We build clamping fixtures and rent them out to assembly lines, and I'd like our own compact air cylinder for them: a short body with a rod out of both ends. One rod carries the tool, the other trips a position flag. We need about 3,000 a year. They run several shifts and get knocked about between customers, so our bench people must be able to change worn seals with hand tools.

Stroke is 25 mm, with the same force both ways. On 0.5 MPa air it has to lift 6 kg along its axis at 100 mm/s, and move tools of up to 0.35 kg at up to 500 mm/s. The fixture has the valves and throttles. We locate parts off both ends of the stroke, so no springy end positions. The air is filtered but has no oil in it and can reach 1.0 MPa; the surroundings run from -10 to 60 °C. Keep it under 200 g with fittings, the body inside a 40 mm square and 60 mm long, and 95 mm over the rod tips.

Either end bolts flat against a plate with a 12 mm hole for the rod and M5 socket screws on a 25.5 mm square around it. A rail runs past the lower right corner, seen from the tool end. Its face slopes at 45 degrees, 19.5 mm from the rod's centreline, so that screw is missing. Later fixtures have no rail and use all four screws; I want that version to be nearly free of new work. Tools and air fittings both use No. 10-32 UNF threads. The 4 mm tubes leave straight up. Beside the tool-end port a cover reaches 33 mm above the rod's centreline, and people must be able to release the tube above it.

# The design

**What the air has to do**

Lifting 6 kg takes 59 N. Reaching 100 mm/s within 2 mm of travel needs 2.5 m/s², another 15 N. So I need 74 N plus seal friction, from 0.5 MPa, in both directions.

With a rod on both sides the piston faces are equal. A 16 mm bore with an 8 mm rod has 151 mm² and gives 75 N, which leaves about 1 N for friction. A 20 mm bore with a 10 mm rod has 236 mm² and gives 118 N, so 44 N is left. At 1.0 MPa it gives 236 N. A 25 mm bore would be stronger, but its end closure needs a retaining ring groove of about 13.6 mm radius. The screw heads on the 25.5 mm square need 9 mm counterbores whose inner edges lie 13.5 mm from the axis, so the two would break into each other. 20 mm it is.

The harder load is the stop. Parts are located off the stroke ends, so I want metal on metal and no rubber bumpers. A 0.35 kg tool with about 50 g of rods and piston at 500 mm/s carries 0.05 J; 6 kg at 100 mm/s carries 0.03 J. I allow 0.055 J per stop and estimate a peak of up to 3.2 kN, still to be tested. That blow, not the air, sizes the closures and the rod joint.

**Closing the ends without using the corners**

Bolted covers would want screws in the corners that the mounting holes already take. Rolled-in ends are compact, but nobody opens them with hand tools. I use a collar at each end behind a DIN 472 21 x 1 snap ring. The ring bears on its groove over about 304 degrees, 28.5 mm², so 3.2 kN gives 112 MPa against roughly 200 MPa yield for 6063-T6; fatigue there must still be worked out.

The collar is also the rod bearing. A bush with a 1 mm wall would be 12 mm outside, which is the whole diameter of the collar's boss, and a larger boss would get in the way of the ring's lugs while the ring is fitted. So the rod runs directly in hard-anodised 6061-T6 with grease. The boss stretches the guide to 8.5 mm, including the seal groove, and still ends 0.5 mm below the body's face, so the plate sits flat. The middles of the two guides are 41.5 mm apart.

Length then adds up: 9 mm at each end for ring and collar, 7.6 mm of piston and 25.4 mm of travel make 51 mm. The extra 0.4 mm keeps the stroke above 25 mm when tolerances go the wrong way.

**Holding the piston on the rod**

A one-piece rod with a cross pin is the simple answer. A 2 mm pin in double shear has 6.3 mm², which means 510 MPa in the blow, and its hole, through the middle of the piston, would open into the piston seal's groove. Instead I split the rod. Rod A has a spigot that passes through the piston and screws into rod B with M6 x 0.75, clamping the piston between two shoulders. At 4.5 N m the preload is about 4.5 / (0.2 x 0.006) = 3.7 kN, above the blow, but the usual scatter of a quarter can leave 2.8 kN and let the joint open. So the torque must go up, once the neck is worked out for it with torsion and fatigue. Rod A's 5 mm neck sees 188 MPa from 3.7 kN, in cold-drawn 303 that I take at 400 MPa. M5, with a 4 mm core, would see 294 MPa before any torsion. An 8 mm rod would leave only 3 mm² of shoulder round this joint; the 10 mm rod leaves 29 mm². Thread locker secures the thread and seals the piston's bore.

The piston is 6061-T6, 19.8 mm across. It has 0.1 mm of room a side, while the play in guide and collar lets it shift 0.045 mm at nominal sizes and, as I estimate, up to 0.09 mm with tolerances and run-out. The pilot's fit can add 0.015 mm and use up the room, so the piston must be turned smaller unless a full tolerance sum clears it.

**The body, its rail and its air**

The body holds about 32 cm³ of metal. In steel that is 250 g, over the limit alone; in aluminium it is about 87 g. At 3,000 a year an extrusion die pays, provided that the outline is constant along the length. Hollows 3 mm deep in three sides take out about 20 g, and without them my allowance of 177 g would grow to within 3 g of the mass limit. The bore is honed and hard anodised, because it runs without oil in the air.

The rail takes the lower right corner. I could put that flat in the die, but then the four-screw version needs a second die. So the section keeps four corners, all four holes are drilled, and the flat is milled afterwards, 19 mm from the axis. It opens the fourth hole into a channel. The rod axis lies on the line between two of the remaining screws, so those two carry the whole pull: 1.6 kN each in the blow, 113 MPa in an M5. The counterbores leave only 0.75 mm of wall to the body's sides.

Each port sits 9 mm from its end, level with the collar's inner face. A 1.5 mm drilling enters the bore there. A chamfer on the collar and a raised land on the piston leave the air a way in when the piston is at rest. At 500 mm/s the piston sweeps 118 cm³/s, or 67 m/s through the drilling and up to twice that at its mouth, which the collar half covers. In service the piston seal stays clear of the hole.

The rear port takes a bought push-in fitting directly. At the front its release ring would top out 31.3 mm above the rod's centreline, below the cover's edge. A brass extension lifts the ring's underside to 36.5 mm. I draw only the first 15.5 mm of each nylon tube; the run to the valves belongs to the fixture.

**Putting it together, and taking it apart**

The collars, piston, rods and extension are turned from bar; seals, snap rings, washers, fittings and label are bought. The piston seal goes on, then the rods are tightened by their 8 mm flats and the thread locker cures. The rear collar, with its seals, goes in first, then its snap ring. The greased rod set slides in from the front, then the front collar and ring. Lead-ins of 30 degrees on the rod tips, behind the flats and at the body's steps carry the seals past the edges. The extension and fittings follow on sealing washers. For new seals, snap ring pliers open the ends and the rod joint stays closed.

**Against the brief**

- Stroke: met, 25.4 mm. Equal force: met, 118 N each way at 0.5 MPa.
- 6 kg at 100 mm/s: met on force, but released only for fixtures with the check valve named below; seal friction to be tested. 0.35 kg at 500 mm/s: not shown, as 0.05 J is close to the 0.055 J allowed on an estimated blow; blow, air flow and stop life to be tested.
- Firm end positions: metal stops; repeatability to be tested.
- 1.0 MPa: the wall sees about 3 MPa where the counterbores leave it 3.5 mm thick, and at most 13 MPa in the 0.8 mm under the ports, so met for strength; leakage to be tested. Oil-free air and -10 to 60 °C: greased nitrile seals, to be tested.
- Mass: the drawn parts add up to about 160 g, and I allow 177 g, against 200 g; to be weighed.
- Size: met. 36.1 mm across with the label, 51 mm long, 85.4 mm over the tips, against 40, 60 and 95 mm.
- Plate, screws, threads and tubes: met, with a 10 mm rod in the 12 mm hole and 5.5 mm holes for M5. Rail: met, with 0.5 mm clear, or 0.25 mm if the body sits off centre by the play round its screws. Four-screw version: met by leaving out one milling cut.
- Cover: met, by 3.5 mm, or 3 mm with the release ring pressed.
- Seal change with hand tools: met.
- Several shifts and knocks: not shown. Wear is to be tested; the extension's 3.8 mm brass neck must be worked out for a side knock, or guarded.
- 3,000 a year: suits the extrusion and bar turning; not costed.

What stays open: with no bumpers, the full 6 kg must not land faster than about 130 mm/s, so a badly set throttle can damage the stops. The guides are short and take only a few newtons of side load, so an offset tool needs the fixture's guide. The rod turns freely. Nothing in the cylinder holds a raised load when the air is dumped, so I release it for lifting only on fixtures that have a pilot-operated check valve with a hand vent, close to the port whose air carries the load. Whether the fixtures have that valve, and throttles that lock, must still be asked of the buyer. How fast the load still sinks is to be tested, and before a tube or snap ring comes off, the load must be propped and then the trapped air vented. The bought fittings have short studs, with at most 2.8 mm of thread engaged, so they need a torque limit of 1.2 N m.

design.py (build123d, millimetres) builds the pieces and their assembly, and ends with product, the parts list, where each made piece names the folder of its shop programs. Its other words: bodies: what moves as one, the first standing still; joins: how the copies of a body hold; joints: a tree, each at 0 in the pose drawn; holds_by: the pair that keeps a setting, or hand, or load; flexible: thin and springy; stops: copies that meet at the end of a range; order: each copy with the way it comes from, and how far; show: about six seconds of the product at work; stands: false if it is held, hung or bolted down; mounted: what a wall, door or bench holds; bends: pressed aside as the other moves; part_of: the larger machine; carries: the load of its use; yearly: how many are made in a year; spec: the ratings, loads, sizes and flows of such a product; drives: what moves each axis; tools: tool points with their payload.

FILE: design.py
"""Double-rod compact air cylinder, 20 mm bore and 25 mm stroke, with two push-in fittings."""

import math

from build123d import *


# Main sizes
BORE = 20.0  # H8, honed
STROKE = 25.0  # rated, +1/0
OVERTRAVEL = 0.4  # keeps the rated stroke at all tolerances
TRAVEL = STROKE + OVERTRAVEL
ROD_SIZE = 10.0
ROD_STANDOUT = 4.5  # of a rod end that is drawn in
FIT = 0.03  # comes off a shaft in an H7 or H8 bore
BREAK = 0.2  # chamfer of small edges
LEAD = 0.3  # chamfer at seats and mouths
SEAL_LEAD_ANGLE = 30  # of the edges that a seal passes
HARD_COAT = 0.025  # hard anodising of body and collars; it closes a bore and swells a spigot by so much
DRILL_POINT = 140

# No. 10-32 UNF: ports, studs and rod ends
UNF_D = 4.83
UNF_PITCH = 0.794
UNF_DRILL = 4.05
UNF_MOUTH = 5.2
UNF_RELIEF_D = 3.8
UNF_RELIEF = 1.2
PORT_THREAD = 6.0
PORT_DEPTH = 7.2
PORT_DRILLING = 1.5

# Collar
BOSS_D = 12.0
BOSS_HEIGHT = 2.5
BOSS_ROOT_R = 0.4
COLLAR_THICK = 6.0
COLLAR_BORE = ROD_SIZE + 0.01 + HARD_COAT  # H8 once it is anodised
COLLAR_PLAY = 0.05 + HARD_COAT  # of its spigot in the bore, before it is anodised
COLLAR_EDGE = 0.5  # lets the air in from the port
COLLAR_FLOAT = 0.25  # between its cone and the step, so that the snap ring always goes in; the air seats it on the ring
FLANGE_D = 20.8  # clear of its seat, so that the spigot alone centres the collar
FLANGE_THICK = 1.8
GASKET_BORE = 18.0
GASKET_ROOT = 18.1
GASKET_CORD = 1.2
GASKET_GROOVE = 1.5
GASKET_AT = 3.1  # from the outer face
ROD_SEAL_ROOT = 13.0
ROD_SEAL_GROOVE = 2.5
ROD_SEAL_AT = 1.3  # from the outer face

# Snap ring DIN 472 21 x 1, with its seat and groove
SEAT_D = 21.0
RING_GROOVE_D = 22.0
RING_GROOVE = 1.1
RING_AT = 2.0  # below the end face
RING_THICK = 1.0
RING_BACK = 2.4  # its width opposite the gap
RING_TIP = 1.4  # its width at the gap
RING_LUG_D = 3.6
RING_EYE_D = 2.0
RING_EYE_AT = 8.6  # from the axis
RING_EYE_ANGLE = 28

# Piston
PISTON_D = 19.8  # the rods carry it clear of the bore
PISTON_THICK = 7.6
LAND_D = 16.0  # meets the collar, and leaves the air a way in
LAND_HEIGHT = 0.5
RECESS_D = 10.2
RECESS_DEPTH = 0.8
PISTON_SEAL_ROOT = 14.0
PISTON_SEAL_GROOVE = 2.5
PISTON_WEB = PISTON_THICK - 2 * RECESS_DEPTH

# Seals, as they are before they are squeezed
SEAL_WIDTH = 2.2
CROWN_D = 20.8
CROWN_SHOULDER_D = 18.2
CROWN_WIDTH = 0.8
CROWN_RISE = 0.2
LIP_SQUEEZE = 0.2
LIP_THICK = 0.5
LIP_LENGTH = 1.2
WASHER_D = 7.2
WASHER_FREE = 0.6
WASHER_GAP = 0.5  # as tightened

# Body
BODY_WIDTH = 36.0
CORNER_CIRCLE = 47.0
LOBE_R = 1.5
COLLAR_AT = RING_AT + RING_THICK
END_DEPTH = COLLAR_AT + COLLAR_THICK
BODY_LENGTH = 2 * END_DEPTH + PISTON_THICK + TRAVEL
SEAT_DEPTH = COLLAR_AT + FLANGE_THICK + COLLAR_FLOAT - (SEAT_D - FLANGE_D) / 2 / math.tan(math.radians(SEAL_LEAD_ANGLE))
HOLLOW_DEPTH = 3.0
HOLLOW_FLOOR = 12.0
HOLLOW_MOUTH = 20.0
HOLLOW_R = 3.0
BAND_WIDTH = 10.0
VALLEY_DEPTH = 2.0
VALLEY_FLOOR = (5.5, 7.0)  # from the middle of the band
VALLEY_MOUTH = 9.0
VALLEY_R = 0.5
BOLT_SQUARE = 25.5  # for M5 or No. 10 socket screws
BOLT_HOLE = 5.5
COUNTERBORE_D = 9.0
COUNTERBORE_DEPTH = 7.0
CORNER_FLAT = 19.0  # from the axis to the milled-off corner
CORNER_FLAT_ANGLE = -45
PORT_AT = 9.0  # from each end
END = BODY_LENGTH / 2
PORT_Y = END - PORT_AT

# Rods
ROD_D = ROD_SIZE - FIT  # f8
ROD_LENGTH = ROD_STANDOUT + TRAVEL + END_DEPTH + RECESS_DEPTH
TIP_LEAD = 1.4
FLATS = 8.0  # for an 8 mm spanner
FLATS_LENGTH = 4.0  # a ramp behind each flat lifts the rod seal's lip at assembly
TIP_THREAD = 8.0  # leaves 7 of full thread
TIP_DRILL = 10.0
PILOT_SIZE = 6.5
PILOT_ROOT_R = 0.3
PILOT_ENTERS = 2.0
PILOT_SEAT = 3.5
JOINT_D = 6.0  # M6 x 0.75
JOINT_PITCH = 0.75
NECK_D = 5.0
NECK_LENGTH = 3.5  # from pilot to thread, with both flanks
NECK_FLANK = 30
NECK_R = 1.0
SPIGOT_LENGTH = 19.0
SOCKET_THREAD = 14.5
SOCKET_DRILL = 16.0
PILOT_LENGTH = PISTON_WEB + PILOT_ENTERS

# Port extension and push-in fittings for 4 mm (5/32 inch) tube; heights from the underside of the hexagon
HEXAGON_CHAMFER = 30
HEXAGON_FLATS = 8.0  # for an 8 mm spanner
EXTENSION_HEIGHT = 7.0
EXTENSION_STUD = 5.3  # goes one diameter into the port
EXTENSION_THREAD = 4.7
EXTENSION_DEPTH = 5.9
EXTENSION_WAY = 1.5  # leaves the neck its strength
FITTING_HEXAGON = 5.0
FITTING_CORNERS = 8.6  # its hexagon is turned down to this
FITTING_D = 7.4
FITTING_HEIGHT = 10.0
FITTING_STUD = 4.0  # as sold
FITTING_WAY = 2.3
TUBE_D = 4.0
TUBE_WALL = 0.75
TUBE_LENGTH = 15.5
TUBE_PLAY = 0.1
TUBE_STOP = 1.0
TUBE_SEAL_AT = 3.2
TUBE_SEAL_CORD = 1.1
TUBE_SEAL_D = 5.8
GRIP_AT = 5.6
GRIP_THICK = 0.15
GRIP_DROP = 0.7
GRIP_BITE = 0.12
GRIP_TEETH = 8
GRIP_SLOT = 0.3
GRIP_SLOT_END = 2.75  # from the axis
GUIDE_D = 6.4
GUIDE_BORE = 5.7
GUIDE_LIP_D = 5.1
GUIDE_LIP = 1.5
SLEEVE_D = 5.0
SLEEVE_BARB_D = 5.6
SLEEVE_BARB = 0.8
SLEEVE_TRAVEL = 0.5
SLEEVE_RING_D = 7.6
SLEEVE_RING = 2.3
SLEEVE_RING_R = 0.7

# Label, round the upper left lobe
LABEL_LENGTH = 21.0
LABEL_EDGES = (-10.5, 8.0)  # from the bore: across the top, and up the side
LABEL_THICK = 0.1

# How it lies: the bore along y, the ports up, the front rod fully out toward -y
AXIS_HEIGHT = BODY_WIDTH / 2
PISTON_Y = -TRAVEL / 2
TIP_Y = PISTON_Y - PISTON_WEB / 2 - ROD_LENGTH
PORT_Z = BODY_WIDTH + WASHER_GAP
FITTINGS = [(-PORT_Y, PORT_Z + EXTENSION_HEIGHT + WASHER_GAP), (PORT_Y, PORT_Z)]
ROD_TURN = 10
RING_TURN = -90
EXTENSION_TURN = 10
FITTING_TURNS = (35, 25)

# Ratings
USUAL_MPA = 0.5
HIGHEST_MPA = 1.0
TOP_SPEED = 500  # from 50 mm/s
PISTON_AREA = math.pi / 4 * (BORE ** 2 - ROD_SIZE ** 2)
USUAL_FORCE = round(PISTON_AREA * USUAL_MPA)
HIGHEST_FORCE = round(PISTON_AREA * HIGHEST_MPA)
STOP_BLOW = 3200  # N, the peak when a stop takes the 0.055 J that it may


def seal_slope(radial):
    """The length of a seal's lead-in that rises by so much."""
    return radial / math.tan(math.radians(SEAL_LEAD_ANGLE))


def neck_flank(d):
    """The length of the flank that rises from rod A's neck to this diameter."""
    return (d - NECK_D) / 2 / math.tan(math.radians(NECK_FLANK))


def drill_tip(d):
    """The length of a drill's point."""
    return d / 2 / math.tan(math.radians(DRILL_POINT / 2))


def turned(points):
    """A half section through (radius, z) points."""
    with BuildSketch(Plane.XZ) as section:
        Polygon(*points, align=None)
    return section.sketch


def ring_section(inner, outer, low, high):
    """The half section of a plain ring between two diameters."""
    return turned([(inner / 2, low), (outer / 2, low), (outer / 2, high), (inner / 2, high)])


def unf_hole(mouth, thread, depth, tip):
    """The half section of a blind No. 10-32 UNF hole that goes down from z = mouth."""
    major, core = UNF_D / 2, UNF_DRILL / 2
    return turned([(0, mouth), (UNF_MOUTH / 2, mouth), (major, mouth + major - UNF_MOUTH / 2), (major, mouth - thread), (core, mouth - thread),
                   (core, mouth - depth), (0, mouth - depth - tip)])


def rim(builder, r, z):
    """The round edge of that radius at that height."""
    return [e for e in builder.edges().filter_by(GeomType.CIRCLE) if abs(e.radius - r) < 1e-4 and abs(e.arc_center.Z - z) < 1e-4]


def corners(builder, points):
    """The sketch's corners at these points and at their mirror images."""
    return [v for v in builder.vertices() if any(math.dist((abs(v.X), abs(v.Y)), p) < 1e-4 for p in points)]


def body_outline():
    """The extruded outline: four lobes, three hollow sides, and the port band between two valleys."""
    half = BODY_WIDTH / 2
    lobe = (half, math.sqrt((CORNER_CIRCLE / 2) ** 2 - half ** 2))
    mouth, floor = (half, HOLLOW_MOUTH / 2), (half - HOLLOW_DEPTH, HOLLOW_FLOOR / 2)
    valley = [(BAND_WIDTH / 2, half), *((x, half - VALLEY_DEPTH) for x in VALLEY_FLOOR), (VALLEY_MOUTH, half)]
    with BuildSketch() as outline:
        Rectangle(BODY_WIDTH, BODY_WIDTH)
        Circle(CORNER_CIRCLE / 2, mode=Mode.INTERSECT)
        with PolarLocations(0, 3, start_angle=180, angular_range=270):
            Polygon(mouth, floor, (floor[0], -floor[1]), (mouth[0], -mouth[1]), align=None, mode=Mode.SUBTRACT)
        for side in (1, -1):
            Polygon(*[(side * x, y) for x, y in valley[::side]], align=None, mode=Mode.SUBTRACT)
        fillet(corners(outline, [lobe, lobe[::-1]]), LOBE_R)
        fillet(corners(outline, [mouth, floor, mouth[::-1], floor[::-1]]), HOLLOW_R)
        fillet(corners(outline, valley), VALLEY_R)
    return outline.sketch


def make_body():
    """The bore along z, the ports toward +y."""
    seat, groove, bore = SEAT_D / 2, RING_GROOVE_D / 2, BORE / 2
    with BuildPart() as body:
        extrude(body_outline(), amount=END, both=True)
        # Bore, with a collar seat, a ring groove and a sloping step at each end
        mouth = [(seat + LEAD, 0), (seat, seal_slope(LEAD)), (seat, RING_AT), (groove, RING_AT), (groove, RING_AT + RING_GROOVE),
                 (seat, RING_AT + RING_GROOVE), (seat, SEAT_DEPTH), (bore, SEAT_DEPTH + seal_slope(seat - bore))]
        revolve(turned([(0, END), *[(r, END - depth) for r, depth in mouth], *[(r, depth - END) for r, depth in mouth[::-1]], (0, -END)]), Axis.Z, mode=Mode.SUBTRACT)
        # Mounting holes, counterbored from both ends
        with Locations(Plane.XY.offset(END), Plane.YX.offset(END)):
            with GridLocations(BOLT_SQUARE, BOLT_SQUARE, 2, 2):
                CounterBoreHole(BOLT_HOLE / 2, COUNTERBORE_D / 2, COUNTERBORE_DEPTH, depth=END)
        chamfer(rim(body, COUNTERBORE_D / 2, END) + rim(body, COUNTERBORE_D / 2, -END), BREAK)
        # Ports, No. 10-32 UNF, each with a drilling that enters the bore at a collar's inner face
        with Locations(Plane.ZX.offset(BODY_WIDTH / 2)):
            with GridLocations(2 * PORT_Y, 0, 2, 1):
                CounterSinkHole(UNF_D / 2, UNF_MOUTH / 2, depth=PORT_THREAD, counter_sink_angle=90)
                Hole(UNF_DRILL / 2, depth=PORT_DEPTH)
                Hole(PORT_DRILLING / 2, depth=BODY_WIDTH / 2)
        # One lower corner is milled off, through its mounting hole, so three holes take screws
        with PolarLocations(CORNER_FLAT, 1, start_angle=CORNER_FLAT_ANGLE):
            Box(BODY_WIDTH, BODY_WIDTH, BODY_LENGTH, align=(Align.MIN, Align.CENTER, Align.CENTER), mode=Mode.SUBTRACT)
    return body.part


def make_collar():
    """Closes the bore and guides a rod. The outer face at z = 0, the boss toward +z."""
    bore, boss, flange, spigot = COLLAR_BORE / 2, BOSS_D / 2, FLANGE_D / 2, (BORE - COLLAR_PLAY) / 2
    with BuildPart() as collar:
        revolve(turned([(bore, BOSS_HEIGHT), (boss, BOSS_HEIGHT), (boss, 0), (flange, 0), (flange, -FLANGE_THICK),
                        (spigot, -FLANGE_THICK - seal_slope(flange - spigot)), (spigot, -COLLAR_THICK), (bore, -COLLAR_THICK)]), Axis.Z)
        chamfer(rim(collar, bore, BOSS_HEIGHT) + rim(collar, bore, -COLLAR_THICK), LEAD)
        chamfer(rim(collar, boss, BOSS_HEIGHT) + rim(collar, flange, 0), BREAK)
        chamfer(rim(collar, spigot, -COLLAR_THICK), COLLAR_EDGE)
        fillet(rim(collar, boss, 0), BOSS_ROOT_R)
        # Grooves for the gasket and the rod seal
        revolve(ring_section(GASKET_ROOT, SEAT_D, -GASKET_AT - GASKET_GROOVE, -GASKET_AT), Axis.Z, mode=Mode.SUBTRACT)
        revolve(ring_section(0, ROD_SEAL_ROOT, -ROD_SEAL_AT - ROD_SEAL_GROOVE, -ROD_SEAL_AT), Axis.Z, mode=Mode.SUBTRACT)
    return collar.part


def make_piston():
    """Clamped between the shoulders of the rods; both faces are alike."""
    face = PISTON_THICK / 2
    with BuildPart() as piston:
        Cylinder(PISTON_D / 2, PISTON_THICK - 2 * LAND_HEIGHT)
        chamfer(piston.edges().filter_by(GeomType.CIRCLE), LEAD)
        Cylinder(LAND_D / 2, PISTON_THICK)
        revolve(ring_section(PISTON_SEAL_ROOT, BORE, -PISTON_SEAL_GROOVE / 2, PISTON_SEAL_GROOVE / 2), Axis.Z, mode=Mode.SUBTRACT)
        with Locations(Plane.XY.offset(face), Plane.YX.offset(face)):
            CounterBoreHole(PILOT_SIZE / 2, RECESS_D / 2, RECESS_DEPTH, depth=face)
        for side in (1, -1):
            chamfer(rim(piston, PILOT_SIZE / 2, side * PISTON_WEB / 2) + rim(piston, RECESS_D / 2, side * face), LEAD)
    return piston.part


def plain_rod():
    """What both rods share: the shoulder at z = 0, and the tip with its lead-in, flats and thread."""
    r, nose = ROD_D / 2, TIP_LEAD * math.tan(math.radians(SEAL_LEAD_ANGLE))
    with BuildPart() as rod:
        revolve(turned([(0, 0), (r - LEAD, 0), (r, LEAD), (r, ROD_LENGTH - TIP_LEAD), (r - nose, ROD_LENGTH), (0, ROD_LENGTH)]), Axis.Z)
        revolve(unf_hole(ROD_LENGTH, TIP_THREAD, TIP_DRILL, drill_tip(UNF_DRILL)), Axis.Z, mode=Mode.SUBTRACT)
        # Two flats, each running out in a ramp that ends short of the rod seal when the rod is drawn in
        flat, foot = FLATS / 2, ROD_LENGTH - FLATS_LENGTH
        with BuildSketch(Plane.XZ):
            Polygon((flat, ROD_LENGTH), (flat, foot), (ROD_D, foot - seal_slope(ROD_D - flat)), (ROD_D, ROD_LENGTH), align=None)
            mirror(about=Plane.YZ)
        extrude(amount=ROD_D, both=True, mode=Mode.SUBTRACT)
    return rod.part


def make_rod_a():
    pilot, neck, thread = (PILOT_SIZE - FIT) / 2, NECK_D / 2, JOINT_D / 2
    start = -PILOT_LENGTH - NECK_LENGTH
    roots = (-PILOT_LENGTH - neck_flank(2 * pilot), start + neck_flank(JOINT_D))
    with BuildPart() as rod:
        add(plain_rod())
        # The spigot that passes through the piston: pilot, rounded neck and M6 x 0.75 thread
        revolve(turned([(0, 0), (pilot, 0), (pilot, -PILOT_LENGTH), *[(neck, z) for z in roots], (thread, start),
                        (thread, thread - neck - SPIGOT_LENGTH), (neck, -SPIGOT_LENGTH), (0, -SPIGOT_LENGTH)]), Axis.Z)
        fillet([edge for z in roots for edge in rim(rod, neck, z)], NECK_R)
        fillet(rim(rod, pilot, 0), PILOT_ROOT_R)
    return rod.part


def make_rod_b():
    seat, thread, core = PILOT_SIZE / 2, JOINT_D / 2, (JOINT_D - JOINT_PITCH) / 2
    with BuildPart() as rod:
        add(plain_rod())
        # The socket: a seat for the pilot, and the M6 x 0.75 thread
        revolve(turned([(0, 0), (seat + LEAD, 0), (seat, LEAD), (seat, PILOT_SEAT), (thread, PILOT_SEAT), (thread, SOCKET_THREAD), (core, SOCKET_THREAD),
                        (core, SOCKET_DRILL), (0, SOCKET_DRILL + drill_tip(2 * core))]), Axis.Z, mode=Mode.SUBTRACT)
    return rod.part


def hexagon_with_stud(height, stud):
    """A chamfered hexagon on z = 0, with a No. 10-32 UNF stud below it."""
    neck, thread, face = UNF_RELIEF_D / 2, UNF_D / 2, (HEXAGON_FLATS - BREAK) / 2
    reach = HEXAGON_FLATS / math.sqrt(3) + BREAK
    drop = (reach - face) * math.tan(math.radians(HEXAGON_CHAMFER))
    with BuildPart() as blank:
        with BuildSketch():
            RegularPolygon(HEXAGON_FLATS / 2, 6, major_radius=False)
        extrude(amount=height)
        revolve(turned([(0, 0), (face, 0), (reach, drop), (reach, height - drop), (face, height), (0, height)]), Axis.Z, mode=Mode.INTERSECT)
        revolve(turned([(0, 0), (neck, 0), (neck, -UNF_RELIEF), (thread, -UNF_RELIEF), (thread, thread - neck - stud), (neck, -stud), (0, -stud)]), Axis.Z)
    return blank.part


def make_port_extension():
    """No. 10-32 UNF, male to female."""
    with BuildPart() as extension:
        add(hexagon_with_stud(EXTENSION_HEIGHT, EXTENSION_STUD))
        revolve(unf_hole(EXTENSION_HEIGHT, EXTENSION_THREAD, EXTENSION_DEPTH, 0), Axis.Z, mode=Mode.SUBTRACT)
        Hole(EXTENSION_WAY / 2)
    return extension.part


def make_tube_stub():
    """The cut end of an air line."""
    with BuildPart() as tube:
        with BuildSketch():
            Circle(TUBE_D / 2)
            Circle(TUBE_D / 2 - TUBE_WALL, mode=Mode.SUBTRACT)
        extrude(amount=TUBE_LENGTH)
    return tube.part


def make_fitting_body():
    with BuildPart() as fitting:
        add(hexagon_with_stud(FITTING_HEXAGON, FITTING_STUD))
        Cylinder(FITTING_CORNERS / 2, 2 * FITTING_HEIGHT, mode=Mode.INTERSECT)
        revolve(ring_section(0, FITTING_D, FITTING_HEXAGON, FITTING_HEIGHT), Axis.Z)
        chamfer(rim(fitting, FITTING_D / 2, FITTING_HEIGHT), BREAK)
        # Steps for guide ring, seal and tube, and the air way
        with Locations((0, 0, FITTING_HEIGHT)):
            for d, floor in ((GUIDE_D, GRIP_AT), (TUBE_SEAL_D, TUBE_SEAL_AT), (TUBE_D + TUBE_PLAY, TUBE_STOP), (FITTING_WAY, -FITTING_STUD)):
                Hole(d / 2, depth=FITTING_HEIGHT - floor)
    return fitting.part


def make_tube_seal():
    with BuildPart() as seal:
        Torus((TUBE_SEAL_D - TUBE_SEAL_CORD) / 2, TUBE_SEAL_CORD / 2)
    return seal.part


def make_grip_ring():
    """A flat rim with teeth that slope inward and bite the tube."""
    tip, root, edge = TUBE_D / 2 - GRIP_BITE, GUIDE_BORE / 2, GUIDE_D / 2
    with BuildPart() as ring:
        revolve(turned([(tip, -GRIP_DROP), (root, 0), (edge, 0), (edge, GRIP_THICK), (root, GRIP_THICK), (tip, GRIP_THICK - GRIP_DROP)]), Axis.Z)
        with BuildSketch():
            with PolarLocations(0, GRIP_TEETH):
                Rectangle(GRIP_SLOT_END, GRIP_SLOT, align=(Align.MIN, Align.CENTER))
        extrude(amount=2 * GRIP_DROP, both=True, mode=Mode.SUBTRACT)
    return ring.part


def make_guide_ring():
    """Pressed into the fitting: it holds the grip ring down, and its lip keeps the sleeve in."""
    with BuildPart() as ring:
        revolve(ring_section(GUIDE_BORE, GUIDE_D, GRIP_AT + GRIP_THICK, FITTING_HEIGHT), Axis.Z)
        revolve(ring_section(GUIDE_LIP_D, GUIDE_D, FITTING_HEIGHT - GUIDE_LIP, FITTING_HEIGHT), Axis.Z)
    return ring.part


def make_release_sleeve():
    """Its nose rests on the teeth of the grip ring, and spreads them when the red ring is pressed."""
    bore, stem, barb, ring = (TUBE_D + TUBE_PLAY) / 2, SLEEVE_D / 2, SLEEVE_BARB_D / 2, SLEEVE_RING_D / 2
    tooth_slope = GRIP_DROP / ((GUIDE_BORE - TUBE_D) / 2 + GRIP_BITE)
    nose = GRIP_AT + GRIP_THICK - tooth_slope * (GUIDE_BORE / 2 - bore - BREAK)
    lip, under = FITTING_HEIGHT - GUIDE_LIP, FITTING_HEIGHT + SLEEVE_TRAVEL
    top = under + SLEEVE_RING
    with BuildPart() as sleeve:
        revolve(turned([(bore, nose), (bore + BREAK, nose), (stem, nose + SLEEVE_BARB), (stem, lip - SLEEVE_BARB), (barb, lip - BREAK), (barb, lip), (stem, lip),
                        (stem, under), (ring, under), (ring, top), (bore, top)]), Axis.Z)
        fillet(rim(sleeve, ring, top), SLEEVE_RING_R)
        chamfer(rim(sleeve, bore, top), LEAD)
    return sleeve.part


def make_sealing_washer():
    with BuildPart() as washer:
        Cylinder(WASHER_D / 2, WASHER_FREE)
        Hole(UNF_D / 2)
    return washer.part


def make_collar_gasket():
    with BuildPart() as gasket:
        Torus((GASKET_BORE + GASKET_CORD) / 2, GASKET_CORD / 2)
    return gasket.part


def make_rod_seal():
    """A U-ring: the heel at z = 0, the lips toward -z and the pressure."""
    inner, outer, fork = ROD_SIZE / 2, ROD_SEAL_ROOT / 2, LIP_LENGTH - SEAL_WIDTH
    inner_lip, outer_lip = inner - LIP_SQUEEZE, outer + LIP_SQUEEZE
    with BuildPart() as seal:
        revolve(turned([(inner, 0), (inner, fork), (inner_lip, -SEAL_WIDTH), (inner_lip + LIP_THICK, -SEAL_WIDTH), ((inner + outer) / 2, fork),
                        (outer_lip - LIP_THICK, -SEAL_WIDTH), (outer_lip, -SEAL_WIDTH), (outer, fork), (outer, 0)]), Axis.Z)
    return seal.part


def make_piston_seal():
    """Seals both ways with one rounded crown, which keeps the film of grease."""
    root, shoulder, crown, side = PISTON_SEAL_ROOT / 2, CROWN_SHOULDER_D / 2, CROWN_D / 2, SEAL_WIDTH / 2
    above, below = (crown - CROWN_RISE, CROWN_WIDTH / 2), (crown - CROWN_RISE, -CROWN_WIDTH / 2)
    with BuildPart() as seal:
        with BuildSketch(Plane.XZ):
            with BuildLine():
                Polyline(above, (shoulder, side), (root, side), (root, -side), (shoulder, -side), below)
                ThreePointArc(below, (crown, 0), above)
            make_face()
        revolve(axis=Axis.Z)
    return seal.part


def make_snap_ring():
    """As it sits in its groove; the gap lies toward +x."""
    outer, shift = RING_GROOVE_D / 2, (RING_BACK - RING_TIP) / 2
    spread = RING_GROOVE_D * math.tan(math.radians(RING_EYE_ANGLE))
    with BuildPart() as ring:
        with BuildSketch():
            Circle(outer)
            with Locations((shift, 0)):
                Circle(outer - RING_BACK + shift, mode=Mode.SUBTRACT)
            Polygon((0, 0), (RING_GROOVE_D, -spread), (RING_GROOVE_D, spread), align=None, mode=Mode.SUBTRACT)
            with PolarLocations(RING_EYE_AT, 2, start_angle=-RING_EYE_ANGLE, angular_range=2 * RING_EYE_ANGLE, endpoint=True):
                Circle(RING_LUG_D / 2)
                Circle(RING_EYE_D / 2, mode=Mode.SUBTRACT)
        extrude(amount=RING_THICK)
    return ring.part


def make_label():
    """The plain film, as it lies on the body."""
    with BuildPart() as label:
        with BuildSketch():
            add(body_outline())
            offset(amount=LABEL_THICK)
            add(body_outline(), mode=Mode.SUBTRACT)
            with Locations(LABEL_EDGES):
                Rectangle(BODY_WIDTH, BODY_WIDTH, align=(Align.MAX, Align.MIN), mode=Mode.INTERSECT)
        extrude(amount=LABEL_LENGTH / 2, both=True)
    return label.part


if __name__ == "__main__":
    middle = Location((0, 0, AXIS_HEIGHT), (90, 0, 0))
    collars = [middle * Rot(0, flip, 0) * Pos(0, 0, END - COLLAR_AT) for flip in (0, 180)]
    rod_set = Pos(0, PISTON_Y, 0) * middle * Rot(0, 0, ROD_TURN)
    extension = Location((0, -PORT_Y, PORT_Z), (0, 0, EXTENSION_TURN))
    fittings = [Location((0, y, z), (0, 0, turn)) for (y, z), turn in zip(FITTINGS, FITTING_TURNS)]

    collar, snap_ring, rod_seal, collar_gasket = make_collar(), make_snap_ring(), make_rod_seal(), make_collar_gasket()
    washer, fitting_body, tube_seal, grip_ring = make_sealing_washer(), make_fitting_body(), make_tube_seal(), make_grip_ring()
    guide_ring, release_sleeve, tube_stub = make_guide_ring(), make_release_sleeve(), make_tube_stub()

    assembly = Compound(children=[
        middle * make_body(),  # Body-1
        *[place * collar for place in collars],  # Collar
        *[place * Rot(0, 0, RING_TURN) * snap_ring for place in collars],  # Snap ring
        *[place * Pos(0, 0, -ROD_SEAL_AT) * rod_seal for place in collars],  # Rod seal
        *[place * Pos(0, 0, -GASKET_AT - GASKET_GROOVE / 2) * collar_gasket for place in collars],  # Collar gasket
        rod_set * make_piston(),  # Piston-1
        rod_set * make_piston_seal(),  # Piston seal-1
        rod_set * Pos(0, 0, PISTON_WEB / 2) * make_rod_a(),  # Rod A-1
        rod_set * Rot(0, 180, 0) * Pos(0, 0, PISTON_WEB / 2) * make_rod_b(),  # Rod B-1
        extension * make_port_extension(),  # Port extension-1
        *[place * Pos(0, 0, -WASHER_GAP / 2) * washer for place in (*fittings, extension)],  # Sealing washer
        *[place * fitting_body for place in fittings],  # Fitting body
        *[place * Pos(0, 0, TUBE_SEAL_AT + TUBE_SEAL_CORD / 2) * tube_seal for place in fittings],  # Tube seal
        *[place * Pos(0, 0, GRIP_AT) * grip_ring for place in fittings],  # Grip ring
        *[place * guide_ring for place in fittings],  # Guide ring
        *[place * release_sleeve for place in fittings],  # Release sleeve
        *[place * Pos(0, 0, TUBE_STOP) * tube_stub for place in fittings],  # Tube stub
        middle * make_label(),  # Label-1
    ])

FITTING = "push-in fitting, straight, 4 mm tube to No. 10-32 UNF, 1 MPa"
SIDES = ((1, "front"), (2, "rear"))
PISTON_CENTRE = [0, PISTON_Y, AXIS_HEIGHT]
MID_BORE = [0, 0, AXIS_HEIGHT + (BORE + ROD_SIZE) / 4]
TUBE_MOUTHS = [[0, y, z + TUBE_LENGTH] for y, z in FITTINGS]


def stud_thread(length):
    return {"male": True, "d": UNF_D, "pitch": UNF_PITCH, "from": [0, 0, -UNF_RELIEF], "to": [0, 0, -length]}


def collar_group(n, inward):
    """Both seals go onto a collar from its inner face."""
    return {"group": f"collar {n}", "steps": [{"put": [f"Collar-{n}"]},
                                              {"put": [f"Rod seal-{n}"], "from": inward, "travel": 10},
                                              {"put": [f"Collar gasket-{n}"], "from": inward, "travel": 10}]}


def cycle(seconds):
    """In and out again, in so many seconds each way."""
    return [{"move": {"stroke.slide": to}, "seconds": time} for to in (TRAVEL, 0) for time in (seconds, 0.5)]


product = {
    "name": "Double-rod compact air cylinder, 20 mm bore, 25 mm stroke",
    "yearly": 3000,
    "pieces": {
        "Body": {"folder": "body", "material": "aluminium 6063-T6", "finish": "#b9b6b6 anodised"},
        "Collar": {"folder": "collar", "material": "aluminium 6061-T6", "finish": "black hard anodised"},
        "Piston": {"folder": "piston", "material": "aluminium 6061-T6", "finish": "aluminium"},
        "Rod A": {"folder": "rod_a", "material": "stainless steel 303", "finish": "polished stainless steel",
                  "threads": [{"male": True, "d": JOINT_D, "pitch": JOINT_PITCH, "from": [0, 0, -PILOT_LENGTH - NECK_LENGTH], "to": [0, 0, -SPIGOT_LENGTH]}]},
        "Rod B": {"folder": "rod_b", "material": "stainless steel 303", "finish": "polished stainless steel",
                  "threads": [{"male": False, "d": JOINT_D, "pitch": JOINT_PITCH, "from": [0, 0, PILOT_SEAT], "to": [0, 0, SOCKET_THREAD]}]},
        "Port extension": {"folder": "port_extension", "material": "brass C360", "finish": "brass",
                           "threads": [stud_thread(EXTENSION_STUD),
                                       {"male": False, "d": UNF_D, "pitch": UNF_PITCH, "from": [0, 0, EXTENSION_HEIGHT], "to": [0, 0, EXTENSION_HEIGHT - EXTENSION_THREAD]}]},
        "Tube stub": {"folder": "tube_stub", "material": "PA6", "finish": "black plastic"},
        "Snap ring": {"bought": "internal snap ring DIN 472 21 x 1, phosphated", "material": "spring steel", "finish": "blackened steel", "flexible": True},
        "Rod seal": {"bought": "pneumatic rod seal, U-ring 10 x 13 x 2.2 NBR", "material": "rubber NBR", "finish": "black rubber"},
        "Piston seal": {"bought": "pneumatic piston seal, double acting, 20 x 14 x 2.2 NBR", "material": "rubber NBR", "finish": "black rubber"},
        "Collar gasket": {"bought": "ORING 18x1.2", "material": "rubber NBR", "finish": "black rubber"},
        "Sealing washer": {"bought": "sealing washer No. 10-32, NBR on a stainless core", "material": "rubber NBR", "finish": "black rubber"},
        "Fitting body": {"bought": FITTING, "material": "brass C360", "finish": "brass", "threads": [stud_thread(FITTING_STUD)]},
        "Tube seal": {"bought": FITTING, "material": "rubber NBR", "finish": "black rubber"},
        "Grip ring": {"bought": FITTING, "material": "stainless spring steel 301", "finish": "stainless steel", "flexible": True},
        "Guide ring": {"bought": FITTING, "material": "brass C360", "finish": "brass"},
        "Release sleeve": {"bought": FITTING, "material": "acetal (POM)", "finish": "#e0352f plastic"},
        "Label": {"bought": "self-adhesive polyester label 21 x 16", "material": "PET", "finish": "white plastic"},
    },
    "bodies": {"barrel": ["Body-1"], "rod": ["Rod A-1", "Rod B-1", "Piston-1", "Piston seal-1"],
               **{f"{side} sleeve": [f"Release sleeve-{n}"] for n, side in SIDES}},
    "joins": [["Label-1", "Body-1", "glue"],
              # The rods are tightened to 4.5 N m by their flats, which clamps the piston with 3.7 kN, more than the blow at a stop.
              # Thread locker, on primer and cured before the rod set goes in, locks them and seals the piston's bore between the chambers
              ["Rod A-1", "Rod B-1", "glue"], ["Piston-1", "Rod A-1", "glue"],
              *[[f"Snap ring-{n}", "Body-1", "snap"] for n, _ in SIDES],
              *[[f"Guide ring-{n}", f"Fitting body-{n}", "press"] for n, _ in SIDES],
              *[[f"Tube stub-{n}", f"Grip ring-{n}", "clamp"] for n, _ in SIDES]],
    # Rods, piston and seal are one link, which the air slides and which turns freely, both in the collars' bores
    "joints": [{"name": "stroke", "type": "turn-slide", "on": "barrel", "moves": "rod", "at": PISTON_CENTRE, "axis": [0, 1, 0], "range": {"slide": [0, TRAVEL]}},
               *[{"name": f"{side} release", "type": "slide", "on": "barrel", "moves": f"{side} sleeve", "at": [0, y, z + FITTING_HEIGHT], "axis": [0, 0, -1],
                  "range": [0, SLEEVE_TRAVEL], "holds_by": [f"Grip ring-{n}", f"Release sleeve-{n}"]} for (n, side), (y, z) in zip(SIDES, FITTINGS)]],
    "stops": [{"joint": "stroke.slide", "at": 0, "between": ["Piston-1", "Collar-1"]},
              {"joint": "stroke.slide", "at": TRAVEL, "between": ["Piston-1", "Collar-2"]},
              *[{"joint": f"{side} release", "at": at, "between": [f"Release sleeve-{n}", f"Guide ring-{n}"]} for n, side in SIDES for at in (0, SLEEVE_TRAVEL)]],
    "bends": [[f"Grip ring-{n}", f"Release sleeve-{n}"] for n, _ in SIDES],
    # Supply: filtered air at 0.05 to 1.0 MPa from the host's five-port valve; its exhaust throttles set the speed, and its dump valve is the stop. There is nothing electric.
    # The front tube draws the front rod in, and the rear tube pushes it out, with the same force.
    "drives": [{"joint": "stroke.slide", "by": ["Body-1", "Piston-1"], "rated": USUAL_FORCE, "peak": HIGHEST_FORCE, "speed": TOP_SPEED, "brake": False}],
    # Payload and top speed are separate limits. There are no bumpers: a stop takes 0.055 J, which is 0.4 kg at top speed, or the full payload throttled to 130 mm/s.
    # The payload is lifted along the axis, or runs on a guide of the host; it doesn't hang across the rod
    "tools": [{"on": "Rod A-1", "at": [0, TIP_Y, AXIS_HEIGHT], "payload_kg": 6}],
    "order": [
        # Bore, guides, seals with their grooves, and the rods with their lead-ins and flats are greased as they go in
        {"put": ["Body-1"]},
        collar_group(2, [0, -1, 0]),
        {"put": ["@collar 2"], "from": [0, 1, 0], "travel": 15},
        {"put": ["Snap ring-2"], "from": [0, 1, 0], "travel": 10},
        {"group": "rod set", "steps": [{"put": ["Piston-1"]},
                                       {"put": ["Piston seal-1"], "from": [0, 1, 0], "travel": 10},
                                       {"put": ["Rod A-1"], "from": [0, -1, 0], "travel": 20},
                                       {"put": ["Rod B-1"], "from": [0, 1, 0], "travel": 15}]},
        {"put": ["@rod set"], "from": [0, -1, 0], "travel": 60},
        collar_group(1, [0, 1, 0]),
        {"put": ["@collar 1"], "from": [0, -1, 0], "travel": 45},
        {"put": ["Snap ring-1"], "from": [0, -1, 0], "travel": 40},
        # Extension and fittings are tightened to 1.0 to 1.2 N m
        {"put": ["Sealing washer-2", "Sealing washer-3"], "from": [0, 0, 1], "travel": 5},
        {"put": ["Port extension-1"], "from": [0, 0, 1], "travel": 10},
        {"put": ["Sealing washer-1"], "from": [0, 0, 1], "travel": 5},
        *[{"put": [f"{part}-{n}" for part in ("Fitting body", "Tube seal", "Grip ring", "Guide ring", "Release sleeve")], "from": [0, 0, 1], "travel": 10} for n, _ in SIDES],
        {"put": ["Tube stub-1", "Tube stub-2"], "from": [0, 0, 1], "travel": 15},
        {"put": ["Label-1"], "from": [-1, 0, 1], "travel": 10},
    ],
    "show": [*cycle(0.5), {"move": {"stroke.turn": 180}, "seconds": 1}, *cycle(0.25), *cycle(0.25)],
    "carries": [{"on": ["Rod A-1"], "newtons": HIGHEST_FORCE, "way": [0, -1, 0]}],
    "stands": False,
    "mounted": ["Body-1"],
    "part_of": "clamping fixture",
    "spec": {
        "grams": 177,
        "size": [BODY_WIDTH, 2 * ROD_LENGTH + PISTON_WEB, None],
        "mates": [["Body-1", f"holes {BOLT_SQUARE}"], ["Body-1", "10-32"], ["Rod A-1", "10-32"], ["Rod B-1", "10-32"]],
        "work": [{"drive": "stroke.slide", "by": "fluid", "out": "stroke.slide", "travel": TRAVEL, "newtons": round(0.7 * USUAL_FORCE), "rated": USUAL_FORCE}],
        "loads": [{"in": "Body-1", "bar": 10 * HIGHEST_MPA}, {"joint": "stroke.slide", "newtons": HIGHEST_FORCE},
                  {"on": "Rod A-1", "newtons": STOP_BLOW, "way": [0, -1, 0], "at": [0, TIP_Y, AXIS_HEIGHT]}],
        # Each tube reaches the middle of the bore only while the piston is at the other end
        "flows": [{"of": "air", "bar": 10 * HIGHEST_MPA, "in": mouth, "out": MID_BORE, "open": {"stroke.slide": far}, "shut": {"stroke.slide": TRAVEL - far}, "bore": 1}
                  for mouth, far in zip(TUBE_MOUTHS, (TRAVEL, 0))],
    },
}
